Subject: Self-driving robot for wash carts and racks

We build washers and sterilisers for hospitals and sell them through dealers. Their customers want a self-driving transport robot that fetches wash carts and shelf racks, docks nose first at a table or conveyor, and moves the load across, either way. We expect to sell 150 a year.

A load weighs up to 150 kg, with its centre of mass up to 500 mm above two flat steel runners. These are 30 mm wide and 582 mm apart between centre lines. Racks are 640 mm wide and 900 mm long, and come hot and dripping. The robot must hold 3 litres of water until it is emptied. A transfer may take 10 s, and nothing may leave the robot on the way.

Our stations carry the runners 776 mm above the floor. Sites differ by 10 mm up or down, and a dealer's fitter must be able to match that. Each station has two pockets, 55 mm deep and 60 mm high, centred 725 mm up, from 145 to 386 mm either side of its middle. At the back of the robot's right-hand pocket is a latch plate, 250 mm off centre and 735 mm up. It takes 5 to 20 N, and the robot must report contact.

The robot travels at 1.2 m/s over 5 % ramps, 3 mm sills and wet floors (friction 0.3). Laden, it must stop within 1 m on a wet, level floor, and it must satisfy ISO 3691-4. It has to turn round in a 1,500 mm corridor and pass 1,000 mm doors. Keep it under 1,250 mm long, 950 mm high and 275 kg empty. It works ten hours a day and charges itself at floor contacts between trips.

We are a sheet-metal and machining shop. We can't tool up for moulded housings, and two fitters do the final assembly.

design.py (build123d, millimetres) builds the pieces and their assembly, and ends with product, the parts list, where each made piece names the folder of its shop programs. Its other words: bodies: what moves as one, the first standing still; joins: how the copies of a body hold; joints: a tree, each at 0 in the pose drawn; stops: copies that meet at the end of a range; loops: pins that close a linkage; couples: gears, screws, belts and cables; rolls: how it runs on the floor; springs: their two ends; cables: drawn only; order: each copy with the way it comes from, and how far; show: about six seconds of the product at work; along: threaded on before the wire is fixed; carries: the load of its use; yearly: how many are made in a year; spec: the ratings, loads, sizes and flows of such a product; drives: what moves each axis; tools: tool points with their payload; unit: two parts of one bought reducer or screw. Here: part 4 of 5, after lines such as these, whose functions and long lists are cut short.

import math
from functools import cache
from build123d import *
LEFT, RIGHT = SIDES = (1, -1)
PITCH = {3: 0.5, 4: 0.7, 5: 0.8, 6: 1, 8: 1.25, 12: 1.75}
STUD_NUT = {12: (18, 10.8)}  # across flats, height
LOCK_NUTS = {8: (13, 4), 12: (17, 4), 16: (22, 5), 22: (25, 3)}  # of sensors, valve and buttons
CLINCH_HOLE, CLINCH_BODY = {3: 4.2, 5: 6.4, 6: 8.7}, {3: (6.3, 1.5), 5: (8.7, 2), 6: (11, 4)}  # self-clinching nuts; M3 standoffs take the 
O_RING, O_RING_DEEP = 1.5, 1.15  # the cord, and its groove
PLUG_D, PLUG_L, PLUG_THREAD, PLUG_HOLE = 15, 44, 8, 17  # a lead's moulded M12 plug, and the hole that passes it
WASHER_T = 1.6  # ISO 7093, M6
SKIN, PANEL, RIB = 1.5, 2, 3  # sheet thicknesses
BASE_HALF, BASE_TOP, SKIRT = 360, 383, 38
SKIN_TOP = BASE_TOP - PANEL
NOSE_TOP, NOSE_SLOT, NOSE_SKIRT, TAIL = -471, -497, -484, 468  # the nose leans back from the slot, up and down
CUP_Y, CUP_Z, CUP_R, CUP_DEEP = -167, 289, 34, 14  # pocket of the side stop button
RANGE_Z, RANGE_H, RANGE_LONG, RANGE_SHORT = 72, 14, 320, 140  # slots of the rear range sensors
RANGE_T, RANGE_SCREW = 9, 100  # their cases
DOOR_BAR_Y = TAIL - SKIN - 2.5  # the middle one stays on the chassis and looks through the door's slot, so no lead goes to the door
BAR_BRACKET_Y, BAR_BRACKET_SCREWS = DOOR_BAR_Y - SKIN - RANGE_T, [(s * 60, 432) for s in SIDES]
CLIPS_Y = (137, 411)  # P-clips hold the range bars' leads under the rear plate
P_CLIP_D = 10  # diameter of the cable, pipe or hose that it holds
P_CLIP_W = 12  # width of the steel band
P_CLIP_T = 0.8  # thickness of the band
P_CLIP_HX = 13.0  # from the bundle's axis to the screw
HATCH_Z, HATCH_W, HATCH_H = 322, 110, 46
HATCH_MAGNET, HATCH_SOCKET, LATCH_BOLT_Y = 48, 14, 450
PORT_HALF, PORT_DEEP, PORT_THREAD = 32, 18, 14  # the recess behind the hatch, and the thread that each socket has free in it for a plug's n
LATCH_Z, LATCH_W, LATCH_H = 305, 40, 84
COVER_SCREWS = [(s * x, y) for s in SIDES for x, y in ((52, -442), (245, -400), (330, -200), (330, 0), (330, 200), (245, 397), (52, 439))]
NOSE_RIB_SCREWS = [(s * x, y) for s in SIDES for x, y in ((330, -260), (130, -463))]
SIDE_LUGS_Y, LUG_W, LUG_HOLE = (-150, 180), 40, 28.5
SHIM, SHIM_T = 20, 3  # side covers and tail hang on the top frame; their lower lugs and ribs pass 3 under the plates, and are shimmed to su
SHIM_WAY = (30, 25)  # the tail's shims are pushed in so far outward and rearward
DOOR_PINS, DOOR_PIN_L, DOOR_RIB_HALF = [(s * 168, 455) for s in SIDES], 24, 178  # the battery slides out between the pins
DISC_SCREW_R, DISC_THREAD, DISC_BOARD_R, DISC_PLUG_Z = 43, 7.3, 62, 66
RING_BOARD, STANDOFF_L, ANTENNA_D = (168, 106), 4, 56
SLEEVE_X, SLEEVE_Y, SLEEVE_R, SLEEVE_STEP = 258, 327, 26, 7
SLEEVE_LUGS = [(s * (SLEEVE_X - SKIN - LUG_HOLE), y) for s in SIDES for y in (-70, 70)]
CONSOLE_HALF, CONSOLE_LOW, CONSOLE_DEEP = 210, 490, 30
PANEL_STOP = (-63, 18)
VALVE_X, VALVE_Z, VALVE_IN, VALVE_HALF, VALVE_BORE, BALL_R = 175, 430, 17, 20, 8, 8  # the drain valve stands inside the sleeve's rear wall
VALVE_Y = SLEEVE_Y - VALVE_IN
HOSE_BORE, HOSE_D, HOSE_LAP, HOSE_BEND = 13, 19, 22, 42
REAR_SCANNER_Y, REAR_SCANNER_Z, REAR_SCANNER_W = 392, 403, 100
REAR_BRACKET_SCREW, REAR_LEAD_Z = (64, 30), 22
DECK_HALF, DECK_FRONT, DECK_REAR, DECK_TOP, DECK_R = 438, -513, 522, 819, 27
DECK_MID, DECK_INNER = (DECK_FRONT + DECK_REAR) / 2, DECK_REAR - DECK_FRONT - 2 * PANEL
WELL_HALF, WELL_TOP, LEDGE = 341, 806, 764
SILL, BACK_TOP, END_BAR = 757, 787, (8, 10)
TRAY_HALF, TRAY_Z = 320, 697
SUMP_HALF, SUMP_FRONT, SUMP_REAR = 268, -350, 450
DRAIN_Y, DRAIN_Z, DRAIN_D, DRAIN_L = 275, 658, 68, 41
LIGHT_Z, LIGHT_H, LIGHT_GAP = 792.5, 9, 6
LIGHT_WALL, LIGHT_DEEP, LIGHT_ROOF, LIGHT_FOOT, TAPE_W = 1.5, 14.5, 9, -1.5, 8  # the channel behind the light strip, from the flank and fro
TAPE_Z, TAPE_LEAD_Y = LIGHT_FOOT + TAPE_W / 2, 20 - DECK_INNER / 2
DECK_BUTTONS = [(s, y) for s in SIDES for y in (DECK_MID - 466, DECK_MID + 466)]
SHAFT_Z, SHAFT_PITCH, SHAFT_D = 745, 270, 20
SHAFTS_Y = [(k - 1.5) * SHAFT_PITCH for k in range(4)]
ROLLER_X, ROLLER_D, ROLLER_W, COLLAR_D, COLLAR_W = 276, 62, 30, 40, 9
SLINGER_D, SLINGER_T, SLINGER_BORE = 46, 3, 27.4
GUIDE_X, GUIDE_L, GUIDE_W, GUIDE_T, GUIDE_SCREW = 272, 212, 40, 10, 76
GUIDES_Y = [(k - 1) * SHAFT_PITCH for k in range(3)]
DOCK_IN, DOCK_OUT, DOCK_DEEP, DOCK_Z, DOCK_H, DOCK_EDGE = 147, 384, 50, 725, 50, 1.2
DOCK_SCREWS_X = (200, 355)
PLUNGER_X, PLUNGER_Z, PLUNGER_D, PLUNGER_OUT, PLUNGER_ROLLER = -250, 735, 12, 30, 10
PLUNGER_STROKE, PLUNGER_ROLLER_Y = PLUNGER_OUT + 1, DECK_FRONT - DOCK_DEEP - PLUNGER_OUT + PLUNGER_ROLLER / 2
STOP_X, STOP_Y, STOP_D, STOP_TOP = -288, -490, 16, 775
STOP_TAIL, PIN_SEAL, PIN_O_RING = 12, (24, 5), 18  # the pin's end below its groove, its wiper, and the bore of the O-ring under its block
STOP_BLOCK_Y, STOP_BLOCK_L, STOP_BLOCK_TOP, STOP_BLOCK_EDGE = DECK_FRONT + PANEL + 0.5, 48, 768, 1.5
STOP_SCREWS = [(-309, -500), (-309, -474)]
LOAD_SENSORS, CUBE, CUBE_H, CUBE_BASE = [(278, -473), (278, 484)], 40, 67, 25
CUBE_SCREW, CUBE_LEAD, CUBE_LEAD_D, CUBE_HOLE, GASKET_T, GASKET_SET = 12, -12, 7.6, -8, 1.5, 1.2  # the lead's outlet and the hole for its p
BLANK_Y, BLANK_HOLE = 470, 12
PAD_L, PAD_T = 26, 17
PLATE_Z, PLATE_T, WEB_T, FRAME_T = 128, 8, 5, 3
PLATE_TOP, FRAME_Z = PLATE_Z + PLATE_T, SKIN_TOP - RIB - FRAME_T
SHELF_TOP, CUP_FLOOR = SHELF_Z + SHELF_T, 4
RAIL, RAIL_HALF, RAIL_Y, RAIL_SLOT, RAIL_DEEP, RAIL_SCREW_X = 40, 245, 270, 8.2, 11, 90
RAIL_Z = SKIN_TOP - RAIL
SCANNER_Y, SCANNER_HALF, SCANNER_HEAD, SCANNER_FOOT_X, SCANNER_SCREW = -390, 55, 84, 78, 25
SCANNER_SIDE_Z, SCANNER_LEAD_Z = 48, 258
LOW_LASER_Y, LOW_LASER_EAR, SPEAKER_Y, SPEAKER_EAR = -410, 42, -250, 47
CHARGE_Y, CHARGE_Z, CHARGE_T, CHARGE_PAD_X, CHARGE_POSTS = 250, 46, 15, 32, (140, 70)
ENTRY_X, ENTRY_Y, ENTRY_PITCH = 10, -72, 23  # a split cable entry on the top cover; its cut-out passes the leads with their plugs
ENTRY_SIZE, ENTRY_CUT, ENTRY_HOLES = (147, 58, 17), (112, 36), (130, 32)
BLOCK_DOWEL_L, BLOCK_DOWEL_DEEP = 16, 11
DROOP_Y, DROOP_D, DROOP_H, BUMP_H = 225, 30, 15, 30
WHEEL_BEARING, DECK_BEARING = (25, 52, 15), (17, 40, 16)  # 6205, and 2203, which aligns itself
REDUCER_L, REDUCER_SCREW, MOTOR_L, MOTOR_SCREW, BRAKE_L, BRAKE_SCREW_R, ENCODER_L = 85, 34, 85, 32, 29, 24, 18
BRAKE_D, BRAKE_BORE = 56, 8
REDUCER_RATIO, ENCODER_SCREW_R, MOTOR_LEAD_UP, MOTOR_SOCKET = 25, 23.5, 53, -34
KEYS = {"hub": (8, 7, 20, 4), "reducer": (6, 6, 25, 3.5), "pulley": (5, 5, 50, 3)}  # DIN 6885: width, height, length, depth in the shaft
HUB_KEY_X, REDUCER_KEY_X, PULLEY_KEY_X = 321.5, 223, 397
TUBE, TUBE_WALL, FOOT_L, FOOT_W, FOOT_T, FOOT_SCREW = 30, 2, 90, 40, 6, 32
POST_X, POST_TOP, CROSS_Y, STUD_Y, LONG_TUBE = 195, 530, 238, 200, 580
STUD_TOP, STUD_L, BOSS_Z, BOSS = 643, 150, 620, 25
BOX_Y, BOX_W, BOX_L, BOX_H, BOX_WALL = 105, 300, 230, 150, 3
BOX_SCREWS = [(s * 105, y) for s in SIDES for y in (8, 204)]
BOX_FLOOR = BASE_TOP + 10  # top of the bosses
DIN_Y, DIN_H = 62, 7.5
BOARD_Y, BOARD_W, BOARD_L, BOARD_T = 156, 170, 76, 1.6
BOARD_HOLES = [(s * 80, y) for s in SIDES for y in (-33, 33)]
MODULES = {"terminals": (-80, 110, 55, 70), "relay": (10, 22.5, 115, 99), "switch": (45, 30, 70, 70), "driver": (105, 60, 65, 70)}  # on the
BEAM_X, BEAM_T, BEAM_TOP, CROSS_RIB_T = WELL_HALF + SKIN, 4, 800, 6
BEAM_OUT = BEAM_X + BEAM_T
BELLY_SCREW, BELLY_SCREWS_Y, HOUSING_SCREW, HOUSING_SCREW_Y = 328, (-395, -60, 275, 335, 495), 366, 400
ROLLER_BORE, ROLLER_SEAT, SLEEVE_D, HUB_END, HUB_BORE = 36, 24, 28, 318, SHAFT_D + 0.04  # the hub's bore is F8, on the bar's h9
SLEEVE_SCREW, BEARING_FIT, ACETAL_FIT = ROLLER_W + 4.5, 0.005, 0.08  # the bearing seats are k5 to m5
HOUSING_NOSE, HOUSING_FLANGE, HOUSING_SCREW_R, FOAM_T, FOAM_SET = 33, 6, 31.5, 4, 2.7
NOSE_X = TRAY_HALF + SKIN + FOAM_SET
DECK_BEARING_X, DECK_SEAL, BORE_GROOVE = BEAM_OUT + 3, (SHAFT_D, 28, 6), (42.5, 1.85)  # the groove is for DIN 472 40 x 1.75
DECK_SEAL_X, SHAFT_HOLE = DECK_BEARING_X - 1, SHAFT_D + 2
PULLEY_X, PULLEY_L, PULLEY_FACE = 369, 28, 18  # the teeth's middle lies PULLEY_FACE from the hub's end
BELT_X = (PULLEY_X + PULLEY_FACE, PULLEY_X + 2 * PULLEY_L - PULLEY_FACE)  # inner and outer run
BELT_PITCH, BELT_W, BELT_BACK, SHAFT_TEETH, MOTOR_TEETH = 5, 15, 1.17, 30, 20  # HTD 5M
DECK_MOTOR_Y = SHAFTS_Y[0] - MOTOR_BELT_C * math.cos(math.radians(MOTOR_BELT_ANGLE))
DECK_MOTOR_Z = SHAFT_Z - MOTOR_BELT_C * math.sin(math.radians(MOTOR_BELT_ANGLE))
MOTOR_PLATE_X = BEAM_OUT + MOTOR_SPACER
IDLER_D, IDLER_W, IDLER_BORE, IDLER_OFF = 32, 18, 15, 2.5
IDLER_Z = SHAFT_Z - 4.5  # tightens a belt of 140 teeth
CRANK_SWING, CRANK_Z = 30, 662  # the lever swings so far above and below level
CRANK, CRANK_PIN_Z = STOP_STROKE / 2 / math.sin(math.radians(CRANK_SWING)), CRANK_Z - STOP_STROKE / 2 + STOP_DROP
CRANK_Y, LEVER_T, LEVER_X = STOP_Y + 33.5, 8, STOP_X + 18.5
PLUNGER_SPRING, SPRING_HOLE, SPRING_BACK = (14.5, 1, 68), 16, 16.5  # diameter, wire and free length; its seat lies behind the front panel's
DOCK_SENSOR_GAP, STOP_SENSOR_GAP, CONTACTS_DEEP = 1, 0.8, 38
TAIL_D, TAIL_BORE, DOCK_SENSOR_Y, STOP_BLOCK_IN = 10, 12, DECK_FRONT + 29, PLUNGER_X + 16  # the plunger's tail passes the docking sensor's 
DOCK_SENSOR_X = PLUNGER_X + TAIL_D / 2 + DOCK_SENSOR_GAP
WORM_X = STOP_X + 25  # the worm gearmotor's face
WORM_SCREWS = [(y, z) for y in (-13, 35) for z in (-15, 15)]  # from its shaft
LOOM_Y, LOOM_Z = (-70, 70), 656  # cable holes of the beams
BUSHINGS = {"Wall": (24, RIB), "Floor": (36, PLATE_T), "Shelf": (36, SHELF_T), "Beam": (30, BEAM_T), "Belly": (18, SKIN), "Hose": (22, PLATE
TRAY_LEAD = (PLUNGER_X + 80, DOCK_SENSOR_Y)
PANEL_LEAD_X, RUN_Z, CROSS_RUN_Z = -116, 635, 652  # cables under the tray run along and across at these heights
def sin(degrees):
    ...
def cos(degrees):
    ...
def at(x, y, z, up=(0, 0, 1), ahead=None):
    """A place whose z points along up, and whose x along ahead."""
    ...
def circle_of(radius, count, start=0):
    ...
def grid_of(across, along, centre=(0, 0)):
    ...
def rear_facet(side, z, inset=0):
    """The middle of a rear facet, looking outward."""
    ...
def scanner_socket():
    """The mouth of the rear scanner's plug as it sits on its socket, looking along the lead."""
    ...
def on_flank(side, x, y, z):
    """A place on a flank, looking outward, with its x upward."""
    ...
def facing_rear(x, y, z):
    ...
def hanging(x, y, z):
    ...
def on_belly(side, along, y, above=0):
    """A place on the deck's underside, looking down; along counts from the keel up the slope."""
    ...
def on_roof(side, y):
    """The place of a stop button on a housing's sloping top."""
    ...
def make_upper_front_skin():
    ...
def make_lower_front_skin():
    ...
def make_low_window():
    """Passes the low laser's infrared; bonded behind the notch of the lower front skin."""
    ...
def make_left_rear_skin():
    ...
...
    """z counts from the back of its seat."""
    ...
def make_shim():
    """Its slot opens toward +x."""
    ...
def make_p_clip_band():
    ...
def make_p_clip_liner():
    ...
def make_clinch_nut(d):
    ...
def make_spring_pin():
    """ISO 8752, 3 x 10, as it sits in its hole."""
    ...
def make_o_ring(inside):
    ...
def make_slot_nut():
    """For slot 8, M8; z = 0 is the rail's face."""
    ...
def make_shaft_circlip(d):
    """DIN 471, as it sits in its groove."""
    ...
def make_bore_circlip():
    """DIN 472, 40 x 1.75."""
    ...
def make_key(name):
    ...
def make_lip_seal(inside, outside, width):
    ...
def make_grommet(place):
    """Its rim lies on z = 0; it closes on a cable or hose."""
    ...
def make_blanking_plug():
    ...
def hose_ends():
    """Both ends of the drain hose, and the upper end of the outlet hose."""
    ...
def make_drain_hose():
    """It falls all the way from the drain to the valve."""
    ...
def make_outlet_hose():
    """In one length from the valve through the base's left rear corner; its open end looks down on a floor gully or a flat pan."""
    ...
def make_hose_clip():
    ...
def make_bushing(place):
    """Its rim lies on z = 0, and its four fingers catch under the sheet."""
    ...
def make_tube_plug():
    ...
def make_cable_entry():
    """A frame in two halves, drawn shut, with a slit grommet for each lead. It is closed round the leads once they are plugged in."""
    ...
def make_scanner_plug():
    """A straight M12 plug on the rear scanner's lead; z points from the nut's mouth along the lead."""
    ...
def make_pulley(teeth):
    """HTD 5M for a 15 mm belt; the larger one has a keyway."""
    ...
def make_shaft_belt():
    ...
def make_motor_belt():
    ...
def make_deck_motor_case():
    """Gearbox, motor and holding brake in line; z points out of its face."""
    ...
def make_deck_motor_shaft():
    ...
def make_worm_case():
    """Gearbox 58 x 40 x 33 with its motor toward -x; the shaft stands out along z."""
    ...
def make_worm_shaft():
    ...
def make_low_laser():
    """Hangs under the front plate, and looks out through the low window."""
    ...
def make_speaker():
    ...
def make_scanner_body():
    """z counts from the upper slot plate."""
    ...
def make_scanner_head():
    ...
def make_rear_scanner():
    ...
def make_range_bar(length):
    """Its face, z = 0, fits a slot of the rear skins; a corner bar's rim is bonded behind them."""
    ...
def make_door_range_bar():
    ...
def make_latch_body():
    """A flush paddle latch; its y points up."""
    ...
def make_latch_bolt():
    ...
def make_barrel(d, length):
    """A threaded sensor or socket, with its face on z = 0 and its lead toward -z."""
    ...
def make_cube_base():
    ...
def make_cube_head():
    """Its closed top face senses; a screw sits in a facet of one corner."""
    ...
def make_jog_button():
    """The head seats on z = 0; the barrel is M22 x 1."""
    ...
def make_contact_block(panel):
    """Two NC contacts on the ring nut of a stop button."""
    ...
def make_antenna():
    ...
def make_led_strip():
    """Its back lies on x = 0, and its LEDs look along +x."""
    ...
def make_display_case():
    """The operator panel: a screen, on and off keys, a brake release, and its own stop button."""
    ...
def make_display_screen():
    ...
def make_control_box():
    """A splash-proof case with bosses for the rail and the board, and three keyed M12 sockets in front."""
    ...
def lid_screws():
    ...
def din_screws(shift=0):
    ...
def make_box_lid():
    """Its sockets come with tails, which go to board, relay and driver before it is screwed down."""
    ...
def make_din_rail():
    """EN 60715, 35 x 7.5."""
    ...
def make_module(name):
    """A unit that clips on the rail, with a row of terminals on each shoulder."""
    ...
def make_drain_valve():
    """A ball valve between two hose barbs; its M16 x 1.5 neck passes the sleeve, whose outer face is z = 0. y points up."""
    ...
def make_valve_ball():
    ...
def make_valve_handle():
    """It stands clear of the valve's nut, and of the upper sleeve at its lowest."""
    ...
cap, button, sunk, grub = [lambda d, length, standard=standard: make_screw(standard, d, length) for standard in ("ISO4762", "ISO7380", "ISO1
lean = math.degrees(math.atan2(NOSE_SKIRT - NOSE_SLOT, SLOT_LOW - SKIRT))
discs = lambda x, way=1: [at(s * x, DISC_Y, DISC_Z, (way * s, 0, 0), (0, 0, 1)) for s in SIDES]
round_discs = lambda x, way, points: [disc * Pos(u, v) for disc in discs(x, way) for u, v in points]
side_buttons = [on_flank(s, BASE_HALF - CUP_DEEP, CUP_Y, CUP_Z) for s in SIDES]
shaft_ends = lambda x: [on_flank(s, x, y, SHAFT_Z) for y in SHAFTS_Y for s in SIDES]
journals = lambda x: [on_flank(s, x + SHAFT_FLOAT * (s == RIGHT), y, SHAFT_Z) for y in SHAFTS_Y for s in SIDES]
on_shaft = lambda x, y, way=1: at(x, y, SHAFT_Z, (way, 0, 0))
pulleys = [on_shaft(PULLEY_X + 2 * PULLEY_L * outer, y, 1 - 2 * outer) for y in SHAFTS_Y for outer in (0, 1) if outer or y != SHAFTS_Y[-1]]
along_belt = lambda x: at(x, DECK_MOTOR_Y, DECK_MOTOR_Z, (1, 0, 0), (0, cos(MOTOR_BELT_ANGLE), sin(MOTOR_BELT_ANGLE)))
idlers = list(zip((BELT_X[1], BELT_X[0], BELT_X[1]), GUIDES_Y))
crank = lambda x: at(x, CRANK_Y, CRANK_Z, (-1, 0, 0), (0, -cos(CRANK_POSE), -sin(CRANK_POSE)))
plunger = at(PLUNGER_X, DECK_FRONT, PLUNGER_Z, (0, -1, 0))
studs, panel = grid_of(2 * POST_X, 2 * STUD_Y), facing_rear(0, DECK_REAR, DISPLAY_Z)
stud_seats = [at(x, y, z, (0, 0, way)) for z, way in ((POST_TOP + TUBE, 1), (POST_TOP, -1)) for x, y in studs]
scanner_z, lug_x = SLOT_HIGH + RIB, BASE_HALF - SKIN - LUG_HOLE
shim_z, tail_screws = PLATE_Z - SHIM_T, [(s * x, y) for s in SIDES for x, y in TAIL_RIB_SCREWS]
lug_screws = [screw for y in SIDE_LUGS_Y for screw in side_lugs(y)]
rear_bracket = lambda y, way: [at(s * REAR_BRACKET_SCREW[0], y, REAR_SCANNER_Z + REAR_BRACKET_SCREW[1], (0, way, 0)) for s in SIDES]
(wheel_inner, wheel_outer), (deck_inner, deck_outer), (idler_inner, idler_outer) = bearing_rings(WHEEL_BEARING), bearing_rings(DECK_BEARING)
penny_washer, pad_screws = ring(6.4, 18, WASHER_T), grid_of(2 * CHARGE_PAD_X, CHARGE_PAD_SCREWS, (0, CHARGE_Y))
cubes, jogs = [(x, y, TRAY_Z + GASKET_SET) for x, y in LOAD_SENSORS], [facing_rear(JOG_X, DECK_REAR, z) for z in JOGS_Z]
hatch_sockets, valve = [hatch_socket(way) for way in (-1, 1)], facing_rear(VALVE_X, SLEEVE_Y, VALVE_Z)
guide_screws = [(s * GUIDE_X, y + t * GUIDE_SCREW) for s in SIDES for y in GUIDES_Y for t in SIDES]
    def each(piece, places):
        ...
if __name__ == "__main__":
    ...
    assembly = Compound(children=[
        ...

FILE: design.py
        *each(make_charge_post(), [(x, y, CHARGE_Z + CHARGE_T) for x, y in grid_of(*CHARGE_POSTS, (0, CHARGE_Y))]),  # Charge post
        *each(penny_washer, [hanging(x, y, CHARGE_Z) for x, y in grid_of(*CHARGE_POSTS, (0, CHARGE_Y))]),  # Charge post washer
        *each(cap(6, 90), [hanging(x, y, CHARGE_Z - WASHER_T) for x, y in grid_of(*CHARGE_POSTS, (0, CHARGE_Y))]),  # Charge post screw
        hanging(0, LOW_LASER_Y, PLATE_Z) * make_low_laser(),  # Low laser-1
        hanging(0, SPEAKER_Y, PLATE_Z) * make_speaker(),  # Speaker-1
        *each(cap(5, 8), [hanging(x, y, PLATE_Z - 3) for x, y in ears(0, LOW_LASER_Y, LOW_LASER_EAR) + ears(0, SPEAKER_Y, SPEAKER_EAR)]),  # Underside screw
        Pos(0, SCANNER_Y, scanner_z) * make_scanner_body(),  # Scanner body-1
        Pos(0, SCANNER_Y, scanner_z) * make_scanner_head(),  # Scanner head-1
        *each(make_scanner_bracket(), [at(s * SCANNER_HALF, SCANNER_Y, scanner_z, ahead=(s, 0, 0)) for s in SIDES]),  # Scanner bracket
        *each(cap(5, 10), [on_flank(s, SCANNER_HALF + RIB, SCANNER_Y + t * SCANNER_SCREW, scanner_z + SCANNER_SIDE_Z) for s in SIDES for t in SIDES]),  # Scanner screw
        *each(cap(5, 8), [(x, y, scanner_z + RIB) for x, y in scanner_screws()]),  # Scanner foot screw
        *each(make_load_rail(), [(0, way * RAIL_Y, RAIL_Z + RAIL / 2) for way in SIDES]),  # Load rail
        *each(cap(8, 40), [(x, y, SKIN_TOP - RAIL_DEEP) for x, y in grid_of(2 * RAIL_SCREW_X, 2 * RAIL_Y)]),  # Rail screw
        *each(make_slot_nut(), [(x, y, SKIN_TOP) for x, y in foot_screws()]),  # Slot nut

        *each(make_side_cover(), [(s * (BASE_HALF - SKIN / 2), 0) for s in SIDES]),  # Side cover
        *each(make_lug(), [at(s * lug_x, y, z, ahead=(s, 0, 0)) for s in SIDES for y, z in [(0, SKIN_TOP - RIB), *[(y, shim_z - RIB) for y in SIDE_LUGS_Y]]]),  # Side lug
        *each(cap(6, 16), [hanging(x, y, shim_z - RIB) for x, y in lug_screws]),  # Side lug screw
        *each(make_shim(), [at(x, y, shim_z, ahead=(0, -y, 0)) for x, y in lug_screws] + [at(x, y, shim_z, ahead=(math.copysign(SHIM_WAY[0], x), SHIM_WAY[1], 0)) for x, y in tail_screws]),  # Skin shim
        *each(make_button_cup(), [at(s * (BASE_HALF - SKIN), CUP_Y, CUP_Z, (s, 0, 0), (0, -1, 0)) for s in SIDES]),  # Button cup
        *each(make_stop_button_body(40), side_buttons),  # Side button collar
        *each(make_stop_button_head(40), side_buttons),  # Side button head
        *each(make_contact_block(CUP_FLOOR), side_buttons),  # Side button contacts
        *each(ring(3, CLINCH_HOLE[3], STANDOFF_L), round_discs(BASE_HALF - SKIN, 1, standoffs())),  # Standoff
        *each(make_ring_board(), discs(BASE_HALF - SKIN + STANDOFF_L)),  # Ring board
        *each(button(3, 5), round_discs(BASE_HALF - SKIN + STANDOFF_L + BOARD_T, 1, standoffs())),  # Ring board screw
        *each(make_light_ring(), discs(BASE_HALF)),  # Light ring
        *each(make_light_cap(), discs(BASE_HALF)),  # Light cap
        *each(make_antenna(), discs(BASE_HALF + 2)),  # Antenna
        *each(button(3, 8), round_discs(BASE_HALF - SKIN, -1, circle_of(DISC_SCREW_R, 3, 180))),  # Light cap screw
        Location() * make_upper_front_skin(),  # Upper front skin-1
        Pos(0, 0, SKIN_TOP - RIB) * make_front_top_rib(),  # Front top rib-1
        Location() * make_lower_front_skin(),  # Lower front skin-1
        Pos(0, 0, PLATE_Z - RIB) * make_front_low_rib(),  # Front low rib-1
        at(0, NOSE_SKIRT + SKIN / cos(lean), SKIRT, (0, cos(lean), sin(lean)), (-1, 0, 0)) * make_low_window(),  # Low window-1
        Location() * make_left_rear_skin(),  # Left rear skin-1
        Location() * make_right_rear_skin(),  # Right rear skin-1
        Pos(0, 0, SKIN_TOP - RIB) * make_rear_top_rib(),  # Rear top rib-1
        *each(make_rear_low_rib(), [(0, 0, shim_z - RIB), at(0, 0, shim_z, (0, 0, -1), (-1, 0, 0))]),  # Rear low rib
        *each(cap(5, 8), [hanging(x, y, PLATE_Z - RIB) for x, y in NOSE_RIB_SCREWS]),  # Rib screw
        *each(cap(5, 12), [hanging(x, y, shim_z - RIB) for x, y in tail_screws]),  # Tail screw
        rear_facet(LEFT, HATCH_Z, SKIN) * make_port_plate(),  # Port plate-1
        *each(dowel(10, 3, 0.15), [rear_facet(LEFT, HATCH_Z, SKIN + RIB) * Pos(s * HATCH_MAGNET) for s in SIDES]),  # Hatch magnet
        hatch_sockets[0] * make_barrel(12, 30),  # Service socket-1
        hatch_sockets[1] * make_barrel(12, 30),  # Release socket-1
        *each(make_nut(12), [socket * Pos(0, 0, -PORT_THREAD - RIB - LOCK_NUTS[12][1]) for socket in hatch_sockets]),  # Socket nut
        rear_facet(LEFT, HATCH_Z) * make_service_hatch(),  # Service hatch-1
        *each(make_range_bar(RANGE_SHORT), [rear_facet(s, RANGE_Z) for s in SIDES]),  # Corner range bar
        facing_rear(0, TAIL, 0) * make_battery_door(),  # Battery door-1
        Pos(0, 0, PLATE_TOP) * make_door_rib(),  # Door rib-1
        facing_rear(0, DOOR_BAR_Y, RANGE_Z) * make_door_range_bar(),  # Door range bar-1
        Location() * make_range_bar_bracket(),  # Range bar bracket-1
        *each(button(4, 8), [at(s * RANGE_SCREW, BAR_BRACKET_Y - PANEL, RANGE_Z, (0, -1, 0)) for s in SIDES]),  # Range bar screw
        *each(cap(5, 8), [hanging(x, y, PLATE_Z - PANEL) for x, y in BAR_BRACKET_SCREWS]),  # Bar bracket screw
        *each(make_p_clip_band(), [hanging(0, y, PLATE_Z) for y in CLIPS_Y]),  # P-clip band
        *each(make_p_clip_liner(), [hanging(0, y, PLATE_Z) for y in CLIPS_Y]),  # P-clip liner
        *each(cap(5, 8), [hanging(P_CLIP_HX, y, PLATE_Z - 2 * P_CLIP_T - 0.2) for y in CLIPS_Y]),  # Clip screw
        facing_rear(0, TAIL, LATCH_Z) * make_latch_body(),  # Latch body-1
        facing_rear(0, TAIL, LATCH_Z) * make_latch_bolt(),  # Latch bolt-1
        Pos(0, 0, SKIN_TOP) * make_top_cover(),  # Top cover-1
        *each(button(6, 12), [(x, y, BASE_TOP) for x, y in COVER_SCREWS]),  # Cover screw
        *each(make_clinch_nut(5), [hanging(x, y, SKIN_TOP) for x, y in SLEEVE_LUGS + BOX_SCREWS] + rear_bracket(SLEEVE_Y - SKIN, -1)),  # Clinch nut
        Pos(ENTRY_X, ENTRY_Y, BASE_TOP) * make_cable_entry(),  # Cable entry-1
        *each(make_clinch_nut(5), [hanging(x, y, SKIN_TOP) for x, y in entry_screws()]),  # Entry nut
        *each(cap(5, 25), [(x, y, BASE_TOP + ENTRY_SIZE[2]) for x, y in entry_screws()]),  # Entry screw
        Pos(VALVE_X, VALVE_Y, BASE_TOP) * make_grommet("Cover"),  # Cover grommet-1
        *each(make_foot_gasket(), [(x, y, BASE_TOP) for x, y in grid_of(2 * POST_X, 2 * RAIL_Y)]),  # Foot gasket

        *each(make_post_foot(), [(x, y, SKIN_TOP) for x, y in grid_of(2 * POST_X, 2 * RAIL_Y)]),  # Post foot
        *each(make_post(), [(x, y, (SKIN_TOP + FOOT_T + POST_TOP) / 2) for x, y in grid_of(2 * POST_X, 2 * RAIL_Y)]),  # Post
        *each(make_long_tube(), [at(s * POST_X, 0, POST_TOP + TUBE / 2, (0, 1, 0), (0, 0, 1)) for s in SIDES]),  # Long tube
        *each(make_cross_tube(), [at(0, way * CROSS_Y, POST_TOP + TUBE / 2, (1, 0, 0)) for way in SIDES]),  # Cross tube
        *each(make_tube_sleeve(), [(x, y, POST_TOP) for x, y in studs]),  # Tube sleeve

        *each(make_tube_plug(), [at(s * POST_X, way * LONG_TUBE / 2, POST_TOP + TUBE / 2, (0, way, 0)) for way in SIDES for s in SIDES]),  # Tube plug
        *each(cap(8, 16), [(x, y, SKIN_TOP + FOOT_T) for x, y in foot_screws()]),  # Foot screw
        *each(make_stud(), [(x, y, STUD_TOP) for x, y in studs]),  # Levelling stud
        *each(make_nut(12, STUD_NUT), [hanging(x, y, BOSS_Z) for x, y in studs] + [seat * Pos(0, 0, washer_stack()) for seat in stud_seats]),  # Stud nut
        *each(make_cone_seat(), stud_seats),  # Cone seat
        *each(make_ball_washer(), stud_seats),  # Spherical washer
        Pos(0, 0, BASE_TOP) * make_lower_sleeve(),  # Lower sleeve-1
        *each(make_lug(), [at(x, y, BASE_TOP, ahead=(x, 0, 0)) for x, y in SLEEVE_LUGS]),  # Sleeve lug
        *each(cap(5, 8), [(x, y, BASE_TOP + RIB) for x, y in SLEEVE_LUGS + BOX_SCREWS]),  # Pedestal screw
        valve * make_drain_valve(),  # Drain valve-1
        valve * make_valve_ball(),  # Valve ball-1
        valve * make_valve_handle(),  # Valve handle-1
        valve * make_nut(16),  # Valve nut-1
        Location() * make_drain_hose(),  # Drain hose-1
        Location() * make_outlet_hose(),  # Outlet hose-1
        *each(make_hose_clip(), [end + (0, 0, 8 * way) for end, way in zip(hose_ends(), (-1, 1, -1))]),  # Hose clip
        Pos(0, SLEEVE_Y, REAR_SCANNER_Z) * make_rear_scanner_bracket(),  # Rear scanner bracket-1
        Pos(0, REAR_SCANNER_Y, REAR_SCANNER_Z) * make_rear_scanner(),  # Rear scanner-1
        scanner_socket() * make_scanner_plug(),  # Scanner plug-1
        at(0, SLEEVE_Y - SKIN, REAR_SCANNER_Z + REAR_LEAD_Z, (0, -1, 0)) * make_grommet("Sleeve"),  # Sleeve grommet-1
        *each(button(5, 10), [hanging(x, y, REAR_SCANNER_Z - RIB) for x, y in ears(0, REAR_SCANNER_Y, 30)] + rear_bracket(SLEEVE_Y + RIB, 1)),  # Rear scanner screw
        Pos(0, BOX_Y, BASE_TOP) * make_control_box(),  # Control box-1
        Pos(0, BOX_Y, BASE_TOP + BOX_H - BOX_WALL) * make_box_lid(),  # Box lid-1
        *each(cap(4, 12), [(x, y + BOX_Y, BASE_TOP + BOX_H) for x, y in lid_screws()]),  # Lid screw
        Pos(0, DIN_Y, BOX_FLOOR) * make_din_rail(),  # Mounting rail-1
        *each(button(4, 8), [(x, y, BOX_FLOOR + 1) for x, y in din_screws()]),  # Mounting rail screw
        Pos(MODULES["terminals"][0], DIN_Y, BOX_FLOOR + DIN_H) * make_module("terminals"),  # Fused terminals-1
        Pos(MODULES["relay"][0], DIN_Y, BOX_FLOOR + DIN_H) * make_module("relay"),  # Safety relay-1
        Pos(MODULES["switch"][0], DIN_Y, BOX_FLOOR + DIN_H) * make_module("switch"),  # Network switch-1
        Pos(MODULES["driver"][0], DIN_Y, BOX_FLOOR + DIN_H) * make_module("driver"),  # Deck motor driver-1
        Pos(0, BOARD_Y, BOX_FLOOR) * make_deck_board(),  # Deck board-1
        *each(button(3, 8), [(x, y + BOARD_Y, BOX_FLOOR + BOARD_T) for x, y in BOARD_HOLES]),  # Deck board screw
        Location() * make_front_sleeve(),  # Front sleeve-1
        Location() * make_rear_sleeve(),  # Rear sleeve-1
        Location() * make_front_belly(),  # Front belly-1
        Location() * make_rear_belly(),  # Rear belly-1
        on_belly(RIGHT, -PANEL_LEAD_X, DECK_REAR - CONSOLE_DEEP / 2) * make_bushing("Belly"),  # Belly bushing-1
        *each(button(4, 6), [on_belly(s, BELLY_SCREW, y) for s in SIDES for y in BELLY_SCREWS_Y]),  # Belly screw
        Location() * make_console(),  # Console-1
        Pos(0, DECK_REAR - CONSOLE_DEEP) * make_console_front(),  # Console front-1
        panel * make_display_case(),  # Operator panel-1
        panel * make_display_screen(),  # Operator screen-1
        panel * Pos(*PANEL_STOP, -1) * make_stop_button_head(30),  # Operator stop button-1
        *each(button(3, 8), [panel * Pos(x, y, 4) for x, y in display_screws()]),  # Operator panel screw
        *each(make_clinch_nut(3), [panel * hanging(x, y, -PANEL) for x, y in sorted(display_screws(), key=lambda screw: screw[1])]),  # Panel nut

        *each(make_beam(), [(s * (BEAM_X + BEAM_T / 2), 0) for s in SIDES]),  # Beam
        *each(make_beam_foot(), [on_belly(LEFT, 0, 0, SKIN) * Rot(180, 0, 0), on_belly(RIGHT, 0, 0, SKIN + BEAM_T)]),  # Beam foot
        *each(make_clinch_nut(6), [at(BEAM_X, y, z, (-1, 0, 0)) for y, z in idler_screws() + motor_plate_screws()]),  # Beam nut
        *each(make_bushing("Beam"), [on_flank(s, BEAM_OUT, y, LOOM_Z) for s in SIDES for y in LOOM_Y]),  # Beam bushing
        *each(make_cross_rib(), [(0, way * (STUD_Y + BOSS / 2 + CROSS_RIB_T / 2)) for way in SIDES]),  # Cross rib
        *each(make_stud_boss(), [(x, y, BOSS_Z) for x, y in studs]),  # Stud boss
        Location() * make_tray(),  # Tray-1
        Location() * make_sump(),  # Sump-1
        *each(make_sump_cheek(), [(s * (SUMP_HALF + SKIN / 2), 0) for s in SIDES]),  # Sump cheek
        Pos(0, DRAIN_Y, DRAIN_Z) * make_drain(),  # Drain-1
        *each(make_guide_bracket(), [at(s * TRAY_HALF, y, LEDGE, ahead=(s, 0, 0)) for s in SIDES for y in GUIDES_Y]),  # Guide bracket
        *each(make_clinch_nut(5), [hanging(x, y, LEDGE - RIB) for x, y in guide_screws]),  # Guide nut
        Pos(0, DECK_MID) * make_left_housing_top(),  # Left housing top-1
        Pos(0, DECK_MID) * make_right_housing_top(),  # Right housing top-1
        Pos(0, DECK_FRONT) * make_front_panel(),  # Front panel-1
        Pos(0, DECK_REAR) * make_rear_panel(),  # Rear panel-1
        Pos(0, DECK_REAR - PANEL - END_BAR[0] / 2, BACK_TOP - END_BAR[1] / 2) * make_end_stop_bar(),  # End stop bar-1
        *each(make_housing_cover(), [at(0, DECK_MID, 0, ahead=(s, 0, 0)) for s in SIDES]),  # Housing cover
        *each(button(4, 6), [on_belly(s, HOUSING_SCREW, DECK_MID + y) for s in SIDES for y in housing_screws()]),  # Housing cover screw
        *each(make_light_diffuser(), [at(s * DECK_HALF, DECK_MID, LIGHT_Z, ahead=(s, 0, 0)) for s in SIDES]),  # Light diffuser
        *each(make_led_strip(), [at(s * (DECK_HALF - LIGHT_DEEP), DECK_MID, LIGHT_Z + TAPE_Z, ahead=(s, 0, 0)) for s in SIDES]),  # LED tape
        *each(make_stop_button_body(30), [on_roof(s, y) for s, y in DECK_BUTTONS]),  # Deck button collar
        *each(make_stop_button_head(30), [on_roof(s, y) for s, y in DECK_BUTTONS]),  # Deck button head
        *each(make_contact_block(SKIN), [on_roof(s, y) for s, y in DECK_BUTTONS]),  # Deck button contacts
        *each(make_guide_bar(), [(s * GUIDE_X, y, LEDGE) for s in SIDES for y in GUIDES_Y]),  # Guide bar
        *each(sunk(5, 16), [(x, y, LEDGE + GUIDE_T) for x, y in guide_screws]),  # Guide screw
        at(WELL_HALF, DECK_FRONT + PAD_L / 2, (LEDGE + WELL_TOP) / 2, (-1, 0, 0)) * make_side_pad(),  # Side pad-1
        side_pad_screw(WELL_HALF - PAD_T) * sunk(4, 25),  # Side pad screw-1
        Pos(0, DECK_FRONT, DOCK_Z) * make_left_docking_block(),  # Left docking block-1
        Pos(0, DECK_FRONT, DOCK_Z) * make_right_docking_block(),  # Right docking block-1
        *each(cap(6, 16), [facing_rear(s * x, DECK_FRONT + PANEL, DOCK_Z) for s in SIDES for x in DOCK_SCREWS_X]),  # Docking screw
        plunger * make_plunger(),  # Plunger-1
        plunger * Pos(0, 0, -SPRING_BACK) * make_plunger_spring(),  # Plunger spring-1
        Pos(PLUNGER_X, PLUNGER_ROLLER_Y, PLUNGER_Z) * make_plunger_roller(),  # Plunger roller-1
        Pos(PLUNGER_X, PLUNGER_ROLLER_Y, PLUNGER_Z) * make_spring_pin(),  # Plunger roller pin-1
        on_flank(RIGHT, -DOCK_SENSOR_X, DOCK_SENSOR_Y, PLUNGER_Z) * make_barrel(12, 45),  # Docking sensor-1
        on_flank(LEFT, STOP_BLOCK_IN, DOCK_SENSOR_Y, PLUNGER_Z) * make_nut(12),  # Docking sensor nut-1
        *each(make_sensor_gasket(), [(x, y, z - GASKET_T) for x, y, z in cubes]),  # Sensor gasket
        *each(make_cube_base(), cubes),  # Load sensor base
        *each(make_cube_head(), [at(*cube, ahead=(way, 0, 0)) for cube, way in zip(cubes, (-1, 1))]),  # Load sensor head
        *each(button(5, 12), [hanging(x, y, TRAY_Z - SKIN) for x, y in cube_screws()]),  # Load sensor screw
        *each(make_jog_button(), jogs),  # Jog button
        *each(make_nut(22), [jog * hanging(0, 0, -PANEL) for jog in jogs]),  # Jog button nut
        at(-TRAY_HALF, BLANK_Y, SHAFT_Z, (1, 0, 0)) * make_blanking_plug(),  # Blanking plug-1
        Pos(*TRAY_LEAD, TRAY_Z) * make_grommet("Tray"),  # Tray grommet-1

        *each(make_deck_shaft(), [on_shaft(0, y) for y in SHAFTS_Y]),  # Deck shaft
        *each(make_roller_hub(), shaft_ends(ROLLER_X)),  # Roller hub
        *each(make_roller(), shaft_ends(ROLLER_X)),  # Roller
        *each(make_slinger(), shaft_ends(HUB_END - SLINGER_T)),  # Slinger
        *each(grub(5, 10), [place * at(-COLLAR_D / 2, 0, 0, (-1, 0, 0)) for place in shaft_ends(ROLLER_X - COLLAR_W / 2)]),  # Hub set screw
        *each(grub(4, 10), [place * at(COLLAR_D / 2, 0, SLEEVE_SCREW, (1, 0, 0)) for place in shaft_ends(ROLLER_X)]),  # Sleeve set screw
        *each(make_bearing_housing(), shaft_ends(BEAM_OUT)),  # Bearing housing
        *each(cap(4, 10), [place * Pos(u, v) for place in shaft_ends(BEAM_OUT + HOUSING_FLANGE) for u, v in circle_of(HOUSING_SCREW_R, 3, 180)]),  # Housing screw
        *each(make_lip_seal(*DECK_SEAL), [place * hanging(0, 0, 0) for place in shaft_ends(DECK_SEAL_X)]),  # Shaft seal
        *each(make_foam_ring(), shaft_ends(NOSE_X - FOAM_T)),  # Foam ring
        *each(deck_inner, journals(DECK_BEARING_X)),  # Deck bearing inner ring
        *each(deck_outer, journals(DECK_BEARING_X)),  # Deck bearing outer ring
        *each(make_shaft_circlip(DECK_BEARING[0]), journals(DECK_BEARING_X + DECK_BEARING[2])),  # Shaft circlip
        *each(make_bore_circlip(), shaft_ends(DECK_BEARING_X + DECK_BEARING[2])[::2]),  # Housing circlip
        *each(make_key("pulley"), [at(PULLEY_KEY_X, y + 7 - KEYS["pulley"][3], SHAFT_Z, (0, 1, 0)) for y in SHAFTS_Y]),  # Pulley key
        *each(make_pulley(SHAFT_TEETH), pulleys),  # Shaft pulley
        *each(grub(5, 8), [hanging(PULLEY_X + 2 * PULLEY_L - 4, y, SHAFT_Z - 15) for y in SHAFTS_Y]),  # Pulley set screw
        *each(make_shaft_belt(), [on_shaft(x, y) for (x, _), y in zip(idlers, SHAFTS_Y)]),  # Shaft belt
        along_belt(BELT_X[0]) * make_motor_belt(),  # Motor belt-1
        along_belt(PULLEY_X) * Rot(0, 0, 90) * make_pulley(MOTOR_TEETH),  # Motor pulley-1
        along_belt(PULLEY_X) * at(-10.5, 0, 4, (-1, 0, 0)) * grub(4, 6),  # Motor set screw-1
        at(MOTOR_PLATE_X, DECK_MOTOR_Y, DECK_MOTOR_Z, (1, 0, 0)) * make_deck_motor_case(),  # Deck motor case-1
        along_belt(MOTOR_PLATE_X) * Rot(0, 0, 90) * make_deck_motor_shaft(),  # Deck motor shaft-1
        Pos(MOTOR_PLATE_X, DECK_MOTOR_Y, DECK_MOTOR_Z) * make_motor_plate(),  # Motor plate-1
        *each(cap(5, 12), [at(MOTOR_PLATE_X + BEAM_T, DECK_MOTOR_Y + y, DECK_MOTOR_Z + z, (1, 0, 0)) for y, z in deck_motor_screws()]),  # Deck motor screw
        *each(make_motor_spacer(), [on_flank(LEFT, BEAM_OUT, y, z) for y, z in motor_plate_screws()]),  # Motor spacer
        *each(cap(6, 25), [on_flank(LEFT, MOTOR_PLATE_X + BEAM_T, y, z) for y, z in motor_plate_screws()]),  # Motor plate screw
        *each(make_long_idler_post(), [at(BEAM_OUT, y, IDLER_Z, (1, 0, 0)) for _, y in idlers[::2]]),  # Long idler post
        at(BEAM_OUT, GUIDES_Y[1], IDLER_Z, (1, 0, 0)) * make_short_idler_post(),  # Short idler post-1
        *each(idler_inner, [on_flank(LEFT, x - IDLER_W / 2, y, IDLER_Z) for x, y in idlers]),  # Idler inner ring
        *each(idler_outer, [on_flank(LEFT, x - IDLER_W / 2 + 0.5, y, IDLER_Z) for x, y in idlers]),  # Idler outer ring
        *each(penny_washer, [on_flank(LEFT, x + IDLER_W / 2, y - IDLER_OFF, IDLER_Z) for x, y in idlers]),  # Idler washer
        *each(cap(6, 80), [on_flank(LEFT, x + IDLER_W / 2 + WASHER_T, y - IDLER_OFF, IDLER_Z) for x, y in idlers[::2]]),  # Long idler screw
        on_flank(LEFT, BELT_X[0] + IDLER_W / 2 + WASHER_T, GUIDES_Y[1] - IDLER_OFF, IDLER_Z) * cap(6, 60),  # Short idler screw-1

        Pos(0, 0, TRAY_Z) * make_stop_block(),  # Stop block-1
        *each(make_o_ring(6), [(x, y, TRAY_Z + O_RING_DEEP / 2) for x, y in STOP_SCREWS]),  # Screw O-ring
        Pos(STOP_X, STOP_Y, TRAY_Z + O_RING_DEEP / 2) * make_o_ring(PIN_O_RING),  # Pin O-ring-1
        hanging(STOP_X, STOP_Y, STOP_BLOCK_TOP) * make_lip_seal(STOP_D - 1.2, *PIN_SEAL),  # Pin wiper-1
        Pos(STOP_X, STOP_Y, CRANK_PIN_Z) * make_stop_pin(),  # Stop pin-1
        Location() * make_stop_bracket(),  # Stop bracket-1
        *each(cap(5, 16), [hanging(x, y, TRAY_Z - SKIN - RIB) for x, y in STOP_SCREWS]),  # Stop block screw
        at(WORM_X, CRANK_Y, CRANK_Z, (-1, 0, 0), (0, -1, 0)) * make_worm_case(),  # Stop motor case-1
        crank(WORM_X) * make_worm_shaft(),  # Stop motor shaft-1
        *each(button(4, 8), [at(WORM_X - RIB, CRANK_Y + y, CRANK_Z + z, (-1, 0, 0)) for y, z in WORM_SCREWS]),  # Stop motor screw
        crank(LEVER_X) * make_stop_lever(),  # Stop lever-1
        crank(LEVER_X) * Pos(CRANK) * dowel(6, 16),  # Crank pin-1
        crank(LEVER_X) * at(-11, 0, LEVER_T / 2, (-1, 0, 0)) * grub(4, 8),  # Lever set screw-1
        *each(make_barrel(8, 30), [at(LEVER_X + STOP_SENSOR_GAP, y, z, (-1, 0, 0)) for y, z in stop_sensors()]),  # Stop sensor
        *each(make_nut(8), [at(WORM_X, y, z, (1, 0, 0)) for y, z in stop_sensors()]),  # Stop sensor nut
    ])


# ---------------------------------------------------------------- pieces


def made(material, finish, *names):
    return {name: {"folder": name.lower().replace(" ", "_"), "material": material, "finish": finish} for name in names}


def standard(name, *uses, finish="stainless steel", **more):
    return {use: {"bought": name, "finish": finish, **more} for use in uses}


def unit(name, finish, grams, material="steel", **more):
    return {"bought": name, "finish": finish, "material": material, "grams": grams, **more}


def thread(d, start, end, male=False, pitch=None):
    return {"male": male, "d": d, "pitch": pitch or PITCH[d], "from": list(start), "to": list(end)}


def tapped(d, points, z0, z1):
    return [thread(d, (x, y, z0), (x, y, z1)) for x, y in points]


def barrel(name, d, length, grams):
    return unit(name, "stainless steel", grams, threads=[thread(d, (0, 0, 0), (0, 0, 6 - length), True, 1)])


def lock_nut(d, pitch, material, finish, grams):
    across, high = LOCK_NUTS[d]
    return unit(f"lock nut M{d} x {pitch}, {across} across, {high} high", finish, grams, material, threads=[thread(d, (0, 0, 0), (0, 0, high), pitch=pitch)])


def circlip(name, grams):
    return unit(name, "blackened steel", grams, "spring steel")


BRUSHED, BLACK, GREY, GLOW, RED = "stainless steel", "black plastic", "#6b6c6e paint", "#19f0f5 plastic", "#c0141c plastic"
REDUCER, MOTOR = f"planetary reducer {REDUCER_RATIO}:1, 80 mm, 60 N m, hollow shaft 20", "brushless motor 24 V 300 W, 3000 rpm, 0.95 N m, with Hall sensors"
BRAKE, ENCODER = "spring brake 24 V 8 W, 1 N m", f"incremental encoder 5 V, 1024 lines, hollow shaft {BRAKE_BORE}"
DECK_MOTOR, STOP_MOTOR = "brushless planetary gear motor 24 V 60 W, 20:1, 3.2 N m, with brake", "self-locking worm gear motor 24 V 12 W, 10 rpm, 3.5 N m"
CASTOR, IDLER = "double ball race plate castor, polyurethane wheel 100 x 32, 128 high, 150 kg", "smooth idler 32 x 18 on sealed ball bearings, bore 15"
P_CLIP = f"P-clip {P_CLIP_D} mm, band {P_CLIP_W} wide, rubber-lined steel, M5"
SCANNER, OPERATOR = "safety laser scanner 24 V 8 W, 240 degrees", "operator panel 24 V 3 W, with 4 inch screen, keys and stop button"
LATCH = "flush paddle latch 40 x 84, with clamp bracket"
ALIGNING = "self-aligning ball bearing 2203-2RS, {} x {} x {}, sealed, stainless".format(*DECK_BEARING)
LOAD_SENSOR = f"inductive sensor {CUBE} x {CUBE} x {CUBE_H}, 24 V, flush, 20 mm on all metals, IP69K, lead with M12 plug"
BUTTON_BARREL = [thread(22, (0, 0, 0), (0, 0, -12), True, 1.5)]
HARD_NUT = "hardened stainless steel A286"  # the grade of clinch nut for 304 sheet, to 90 HRB
VALVE = f"mini ball valve for panel mounting, two {HOSE_BORE} mm barbs, T handle, stainless"

PIECES = {
    **made("mild steel S235", "black paint", "Rear plate", "Front plate", "Bulkhead", "Shelf", "Web", "Slot plate", "Scanner wall", "Rail seat", "Top frame", "Scanner bracket",
           "Button backing"),
    **made("mild steel S235", "zinc steel", "Post foot", "Post", "Long tube", "Cross tube", "Tube sleeve"),
    **made("steel DC01", GREY, "Side cover"),
    **made("mild steel S235", GREY, "Side lug"),
    **made("stainless steel 304", BRUSHED, "Upper front skin", "Lower front skin", "Left rear skin", "Right rear skin", "Battery door", "Top cover", "Front top rib",
           "Front low rib", "Rear top rib", "Rear low rib", "Door rib", "Port plate", "Lower sleeve", "Sleeve lug", "Front sleeve", "Rear sleeve", "Front belly", "Rear belly",
           "Console", "Console front", "Rear scanner bracket", "Beam", "Beam foot", "Cross rib", "Stud boss", "Guide bracket", "Left housing top", "Right housing top",
           "Front panel", "Rear panel", "End stop bar", "Housing cover", "Motor plate", "Stop bracket", "Stop lever", "Range bar bracket"),
    **made("stainless steel 316", BRUSHED, "Tray", "Sump", "Sump cheek", "Drain"),
    **made("stainless steel 430", BRUSHED, "Service hatch"),
    **made("stainless steel 303", "polished steel", "Deck shaft", "Roller hub", "Plunger", "Stop pin", "Long idler post", "Short idler post"),
    **made("steel C45", "blackened steel", "Wheel shaft", "Pivot pin", "Wheel washer"),
    **made("aluminium 6061-T6", "aluminium", "Swing arm", "Pivot block", "Spring seat", "Bearing spacer", "Seal cap", "Wheel hub", "Charge post", "Bearing housing",
           "Motor spacer"),
    **made("ABS", GREY, "Light cap"),
    **made("aluminium 6063-T6", "aluminium", "Load rail"),
    **made("brass C260", "nickel", "Charge pad"),
    **made("brass C360", "nickel", "Plunger roller", "Charge sleeve"),
    **made("acetal (POM)", BLACK, "Charge block", "Roller", "Guide bar", "Side pad", "Left docking block", "Right docking block", "Stop block"),
    **made("silicone", "#e6dc1e plastic", "Slinger"),
    **made("acrylic", BLACK, "Low window"),
    **made("acrylic", GLOW, "Light ring"),
    **made("PC", GLOW, "Light diffuser"),
    **made("PA12", GREY, "Button cup"),
    **made("rubber EPDM", "black rubber", "Sensor gasket"),
    **made("foam", "black rubber", "Foam ring", "Foot gasket"),
    **made("TPU", "#e8452c plastic", "Tread"),
    **made("spring steel", "blackened steel", "Wheel spring"),
    **made("stainless steel 304", BRUSHED, "Plunger spring"),
    **made("FR4", "green plastic", "Deck board", "Ring board"),

    # Every screw that has no locking nut is set with medium threadlocker, but for those in or through ABS and PC, which it would crack: they go in dry.
    **standard("ISO4762 M3x6", "Encoder screw"),
    **standard("ISO4762 M3x35", "Brake screw"),
    **standard("ISO4762 M4x10", "Housing screw"),
    **standard("ISO4762 M4x12", "Lid screw"),
    **standard("ISO4762 M5x8", "Core screw", "Switchgear screw", "Underside screw", "Rib screw", "Pedestal screw", "Scanner foot screw", "Bar bracket screw", "Clip screw"),
    **standard("ISO4762 M5x10", "Scanner screw"),
    **standard("ISO4762 M5x12", "Deck motor screw", "Tail screw"),
    **standard("ISO4762 M5x16", "Motor screw", "Stop block screw"),
    **standard("ISO4762 M5x25", "Entry screw"),
    **standard("ISO4762 M6x10", "Battery screw"),
    **standard("ISO4762 M6x12", "Upper seat screw"),
    **standard("ISO4762 M6x16", "Lower seat screw", "Docking screw", "Side lug screw"),
    **standard("ISO4762 M6x25", "Motor plate screw"),
    **standard("ISO4762 M6x60", "Short idler screw"),
    **standard("ISO4762 M6x70", "Reducer screw"),
    **standard("ISO4762 M6x80", "Long idler screw"),
    **standard("ISO4762 M6x90", "Charge post screw"),
    **standard("ISO4762 M8x12", "Castor screw"),
    **standard("ISO4762 M8x16", "Foot screw"),
    **standard("ISO4762 M8x20", "Wheel screw"),
    **standard("ISO4762 M8x40", "Rail screw"),
    **standard("ISO4762 M8x30", "Pivot block screw"),
    **standard("ISO7380 M3x5", "Ring board screw"),
    **standard("ISO7380 M3x8", "Operator panel screw", "Deck board screw", "Light cap screw"),
    **standard("ISO7380 M4x6", "Belly screw", "Housing cover screw"),
    **standard("ISO7380 M4x8", "Stop motor screw", "Mounting rail screw", "Range bar screw"),
    **standard("ISO7380 M5x10", "Rear scanner screw"),
    **standard("ISO7380 M5x12", "Load sensor screw"),
    **standard("ISO7380 M6x12", "Cover screw"),
    **standard("ISO10642 M4x25", "Side pad screw"),
    **standard("ISO10642 M5x16", "Guide screw"),
    **standard("ISO10642 M5x30", "Charge pad screw"),
    **standard("ISO4026 M4x6", "Motor set screw"),
    **standard("ISO4026 M4x8", "Lever set screw"),
    **standard("ISO4026 M4x10", "Sleeve set screw"),
    **standard("ISO4026 M5x8", "Pulley set screw"),
    **standard("ISO4026 M5x10", "Hub set screw"),
    **standard("ISO7089 M5", "Charge pad washer"),

    **standard("ISO7040 M5", "Charge pad nut"),
    **standard("ISO4032 M12", "Stud nut"),
    **standard(f"ROD M12x{STUD_L}", "Levelling stud"),
    **standard(f"ISO2338 6x{DOOR_PIN_L}", "Door pin"),
    **standard(f"ISO2338 6x{BLOCK_DOWEL_L}", "Pivot dowel"),
    **standard("ISO2338 6x16", "Crank pin"),
    **standard("CLINCH M3", "Panel nut", material=HARD_NUT),
    **standard("CLINCH M5", "Clinch nut", "Guide nut", "Entry nut", material=HARD_NUT),
    **standard("CLINCH M5", "Scanner nut"),
    **standard("CLINCH M6", "Beam nut", material=HARD_NUT),
    **standard("CLINCH M6", "Frame nut"),
    **standard(f"ORING 6x{O_RING}", "Screw O-ring", finish="black rubber"),
    **standard(f"ORING {PIN_O_RING}x{O_RING}", "Pin O-ring", finish="black rubber"),
    **standard(f"STANDOFF M3x{STANDOFF_L}", "Standoff"),
    **standard("MAGNET 10x3", "Hatch magnet"),
    **standard("BEARING 6205", "Wheel bearing inner ring", "Wheel bearing outer ring"),  # bought greased and sealed, 2RS
    "Deck bearing inner ring": unit(ALIGNING, BRUSHED, 25, "stainless steel 420"),
    "Deck bearing outer ring": unit(ALIGNING, BRUSHED, 64, "stainless steel 420"),
    "Pivot circlip": circlip("shaft circlip DIN 471 16 x 1, groove 15.2 x 1.1", 0.7),
    "Shaft circlip": circlip("shaft circlip DIN 471 17 x 1, groove 16.2 x 1.1", 0.8),
    "Wheel circlip": circlip("shaft circlip DIN 471 25 x 1.2, groove 23.9 x 1.3", 1.9),
    "Housing circlip": circlip("bore circlip DIN 472 40 x 1.75, groove 42.5 x 1.85", 4.7),
    "Plunger roller pin": unit("slotted spring pin ISO 8752 3 x 10, stainless", BRUSHED, 0.3, "stainless spring steel 301", flexible=True),
    "Hub key": unit("parallel key DIN6885 A 8 x 7 x 20, steel C45", "steel", 8),
    "Reducer key": unit("parallel key DIN6885 A 6 x 6 x 25, steel C45", "steel", 7),
    "Pulley key": unit("parallel key DIN6885 A 5 x 5 x 50, steel C45", "steel", 10),
    "Pivot bush": unit("flanged plain bush 16 x 18 x 17, flange 24, plastic", "grey plastic", 1.6, "PA6"),
    "Wheel seal": unit("rotary shaft seal 30 x 47 x 7, type A, nbr", "black rubber", 12, "rubber NBR"),
    "Shaft seal": unit("rotary shaft seal 20 x 28 x 6, type A, fkm", "black rubber", 4, "rubber FKM"),
    "Pin wiper": unit(f"rod wiper seal {STOP_D} x {PIN_SEAL[0]} x {PIN_SEAL[1]}, steel-cased, fkm", "black rubber", 3, "rubber FKM"),
    "Bump stop": unit("rubber stop 25 x 30, one stud M6", "black rubber", 24, "rubber NR", threads=[thread(6, (0, 0, 0), (0, 0, -6), True)]),
    "Droop stop": unit(f"rubber stop {DROOP_D} x {DROOP_H}, one stud M8", "black rubber", 24, "rubber NR", threads=[thread(8, (0, 0, 0), (0, 0, -8), True)]),
    "Cable entry": unit("split cable entry frame {} x {} x {}, with five slit grommets and a gasket, IP54".format(*ENTRY_SIZE), BLACK, 110, "PA6"),
    "Scanner plug": unit("straight M12 plug, 8 pole, moulded on its lead", BLACK, 15, "TPU", threads=[thread(12, (0, 0, 0), (0, 0, PLUG_THREAD), pitch=1)]),
    "Valve nut": lock_nut(16, 1.5, "stainless steel 304", BRUSHED, 8),
    "Jog button nut": lock_nut(22, 1, "brass C360", "nickel", 5),
    "Docking sensor nut": lock_nut(12, 1, "stainless steel 304", BRUSHED, 4),
    "Socket nut": lock_nut(12, 1, "stainless steel 304", BRUSHED, 4),
    "Stop sensor nut": lock_nut(8, 1, "stainless steel 304", BRUSHED, 3),
    "Tray grommet": unit("slit sealing grommet for a 17 mm hole, 17 x 4, 1.5 mm panel", "black rubber", 2, "rubber EPDM", flexible=True),
    "Cover grommet": unit("rubber grommet for a 23 mm hole, 23 x 19, 2 mm panel", "black rubber", 2, "rubber EPDM", flexible=True),
    "Sleeve grommet": unit("rubber grommet for a 20 mm hole, 20 x 15, 1.5 mm panel", "black rubber", 2, "rubber EPDM", flexible=True),
    "Blanking plug": unit("closed rubber grommet for a 12 mm hole, 1.5 mm panel", "black rubber", 0.7, "rubber EPDM", flexible=True),
    "Drain hose": unit(f"silicone hose {HOSE_BORE} x {HOSE_D}, 290 long", "clear", 51, "silicone", flexible=True),
    "Outlet hose": unit(f"silicone hose {HOSE_BORE} x {HOSE_D}, 415 long", "clear", 73, "silicone", flexible=True),
    "Hose clip": unit("worm drive hose clip 12 to 20, band 9, stainless", BRUSHED, 13, "stainless steel 304"),
    "Slot nut": unit("T-slot nut, slot 8, M8", "zinc steel", 16, threads=tapped(8, [(0, 0)], -1.5, -10.4)),
    "Cone seat": unit("conical seat DIN 6319 G for M12, 36 x 6, stainless", BRUSHED, 38, "stainless steel 304"),
    "Spherical washer": unit("spherical washer DIN 6319 C for M12, 24 x 4.6, stainless", BRUSHED, 7, "stainless steel 304"),
    "Skin shim": unit(f"pack of slotted shims {SHIM} x {SHIM}, slot 7, leaves of 0.5 and 1, stainless", BRUSHED, 7, "stainless steel 304"),
    "P-clip band": unit(P_CLIP, "zinc steel", 5.4, "zinc steel"),
    "P-clip liner": unit(P_CLIP, "black rubber", 1.1, "rubber", flexible=True),
    **dict.fromkeys(("Idler washer", "Charge post washer"), unit("large or penny washer ISO7093 M6, 18 x 1.6, zinc steel", "zinc steel", 2.8)),
    **{f"{place} bushing": unit(f"nylon snap bushing for a hole of {d} mm in a panel of {t} mm", BLACK, round(0.1 * d, 1), "PA6", flexible=True)
       for place, (d, t) in BUSHINGS.items()},
    "Tube plug": unit("ribbed polyethylene plug for rectangular tube 40 x 30 x 2", BLACK, 7, "HDPE"),
    "Idler inner ring": unit(IDLER, "steel", 24),
    "Idler outer ring": unit(IDLER, "steel", 40),
    "Shaft pulley": unit("timing pulley HTD 5M, 30 teeth, 15 mm belt, bore 14, keyway", "aluminium", 95, "aluminium", threads=[thread(5, (0, 16.5, 4), (0, 7, 4))]),
    "Motor pulley": unit("timing pulley HTD 5M, 20 teeth, 15 mm belt, bore 10", "aluminium", 41, "aluminium", threads=[thread(4, (0, 11.5, 4), (0, 5, 4))]),
    "Shaft belt": unit("timing belt round-tooth 5 mm, 15 wide, endless, 700 long, 140 teeth", "black rubber", 40, "rubber CR", flexible=True),
    "Motor belt": unit("timing belt round-tooth 5 mm, 15 wide, endless, 320 long, 64 teeth", "black rubber", 19, "rubber CR", flexible=True),
    "Castor plate": unit(CASTOR, "zinc steel", 295),
    "Castor fork": unit(CASTOR, "zinc steel", 304),
    "Castor wheel": unit(CASTOR, "dark grey plastic", 198, "PA6"),
    "Reducer housing": unit(REDUCER, "blackened steel", 1500, threads=tapped(6, grid_of(2 * REDUCER_SCREW, 2 * REDUCER_SCREW), 0, -10) + tapped(5, grid_of(2 * MOTOR_SCREW, 2 * MOTOR_SCREW), -REDUCER_L, 10 - REDUCER_L)),
    "Reducer output": unit(REDUCER, "steel", 750),
    "Reducer input": unit(REDUCER, "steel", 350),
    "Motor stator": unit(MOTOR, "black paint", 1500, threads=tapped(3, circle_of(BRAKE_SCREW_R, 3), -MOTOR_L, 8 - MOTOR_L)),
    "Motor rotor": unit(MOTOR, "steel", 600),
    "Brake magnet": unit(BRAKE, "zinc steel", 305, threads=tapped(3, circle_of(ENCODER_SCREW_R, 2, 90), BRAKE_L, BRAKE_L - 6)),
    "Brake disc": unit(BRAKE, "steel", 25),
    "Encoder housing": unit(ENCODER, BLACK, 35, "PC"),
    "Encoder disc": unit(ENCODER, "aluminium", 7, "aluminium"),
    "Deck motor case": unit(DECK_MOTOR, "black paint", 1750, threads=tapped(5, deck_motor_screws(), 0, -10)),
    "Deck motor shaft": unit(DECK_MOTOR, "steel", 190),
    "Stop motor case": unit(STOP_MOTOR, "zinc steel", 330, threads=tapped(4, [(-y, z) for y, z in WORM_SCREWS], 0, -6)),
    "Stop motor shaft": unit(STOP_MOTOR, "steel", 40),
    "Core unit": unit("mobile robot controller 24 V 40 W, with gyroscope, safety logic, a 25 A charge switch on terminals of its own, fused 24 V outputs and two 30 A amplifiers", "aluminium", 4200, "aluminium"),
    "Battery": unit("lithium iron phosphate battery 24 V 72 Ah, with protection and thermistor", "dark grey plastic", 19000, "ABS"),
    "Main fuse": unit("fuse holder with one input and three outputs, fused 80 A, 30 A and 10 A, 32 V", BLACK, 90, "PA6"),
    "Contactor": unit("contactor 100 A, coil 24 V 4 W", BLACK, 380, "PA6"),
    "Low laser": unit("laser range finder 24 V 4 W, 270 degrees", BLACK, 240, "PC"),
    "Speaker": unit("speaker 8 ohm 5 W, in a case", BLACK, 160, "ABS"),
    "Scanner body": unit(SCANNER, "yellow paint", 950, "aluminium", threads=[thread(5, (s * SCANNER_HALF, t * SCANNER_SCREW, SCANNER_SIDE_Z), (s * (SCANNER_HALF - 10), t * SCANNER_SCREW, SCANNER_SIDE_Z)) for s in SIDES for t in SIDES]),
    "Scanner head": unit(SCANNER, BLACK, 150, "PC"),
    "Rear scanner": unit("safety laser scanner 24 V 5 W, 270 degrees", BLACK, 800, "aluminium",
                         threads=tapped(5, ears(0, 0, 30), 0, 9) + [thread(12, *[(0, -REAR_SCANNER_W / 2 - out, REAR_LEAD_Z) for out in (0, PLUG_THREAD + 2)], True, 1)]),
    "Corner range bar": unit(f"time-of-flight sensor bar 24 V 0.5 W, {RANGE_SHORT} long", BLACK, 45, "PC"),
    "Door range bar": unit(f"time-of-flight sensor bar 24 V 1 W, {RANGE_LONG} long", BLACK, 100, "PC", threads=tapped(4, ears(0, 0, RANGE_SCREW), -SKIN - RANGE_T, 7 - SKIN - RANGE_T)),
    "Antenna": unit("puck antenna, 2.4 and 5 GHz", BLACK, 20, "ABS"),
    "Service socket": barrel("panel socket M12 x 1, 8 pole, Ethernet", 12, 30, 18),
    "Release socket": barrel("panel socket M12 x 1, 4 pole, 24 V 4 A", 12, 30, 18),
    "Docking sensor": barrel("inductive sensor M12 x 1, 24 V, 4 mm", 12, 45, 25),
    "Load sensor base": unit(LOAD_SENSOR, "white plastic", 70, "PBT-GF30", threads=tapped(5, ears(0, 0, CUBE_SCREW), 0, 12)),
    "Load sensor head": unit(LOAD_SENSOR, BLACK, 90, "PBT-GF30"),
    "Stop sensor": barrel("inductive sensor M8 x 1, 24 V, 2 mm", 8, 30, 10),
    "Jog button": unit("panel push button 22 mm, momentary, flush, 5 A", BRUSHED, 34, "stainless steel 304", threads=[thread(22, (0, 0, 0), (0, 0, -16), True, 1)]),
    "Latch body": unit(LATCH, BLACK, 95, "PA6"),
    "Latch bolt": unit(LATCH, "zinc steel", 45),
    "Side button collar": unit("emergency stop button 22 mm, head 40", "#f2d600 plastic", 12, "PA6", threads=BUTTON_BARREL),
    "Side button head": unit("emergency stop button 22 mm, head 40", RED, 14, "PA6"),
    "Deck button collar": unit("emergency stop button 22 mm, head 30", "#f2d600 plastic", 9, "PA6", threads=BUTTON_BARREL),
    "Deck button head": unit("emergency stop button 22 mm, head 30", RED, 9, "PA6"),
    "Side button contacts": unit("contact block 2 NC, 24 V 2 A, on a ring nut M22 x 1.5", BLACK, 30, "PA6", threads=[thread(22, (0, 0, -CUP_FLOOR), (0, 0, -13), pitch=1.5)]),
    "Deck button contacts": unit("contact block 2 NC, 24 V 2 A, on a ring nut M22 x 1.5", BLACK, 30, "PA6", threads=[thread(22, (0, 0, -SKIN), (0, 0, -13), pitch=1.5)]),
    "LED tape": unit(f"LED tape 24 V 7 W, cyan, 120 LEDs a metre, {TAPE_W} wide, self-adhesive", "white plastic", 30, "PET"),
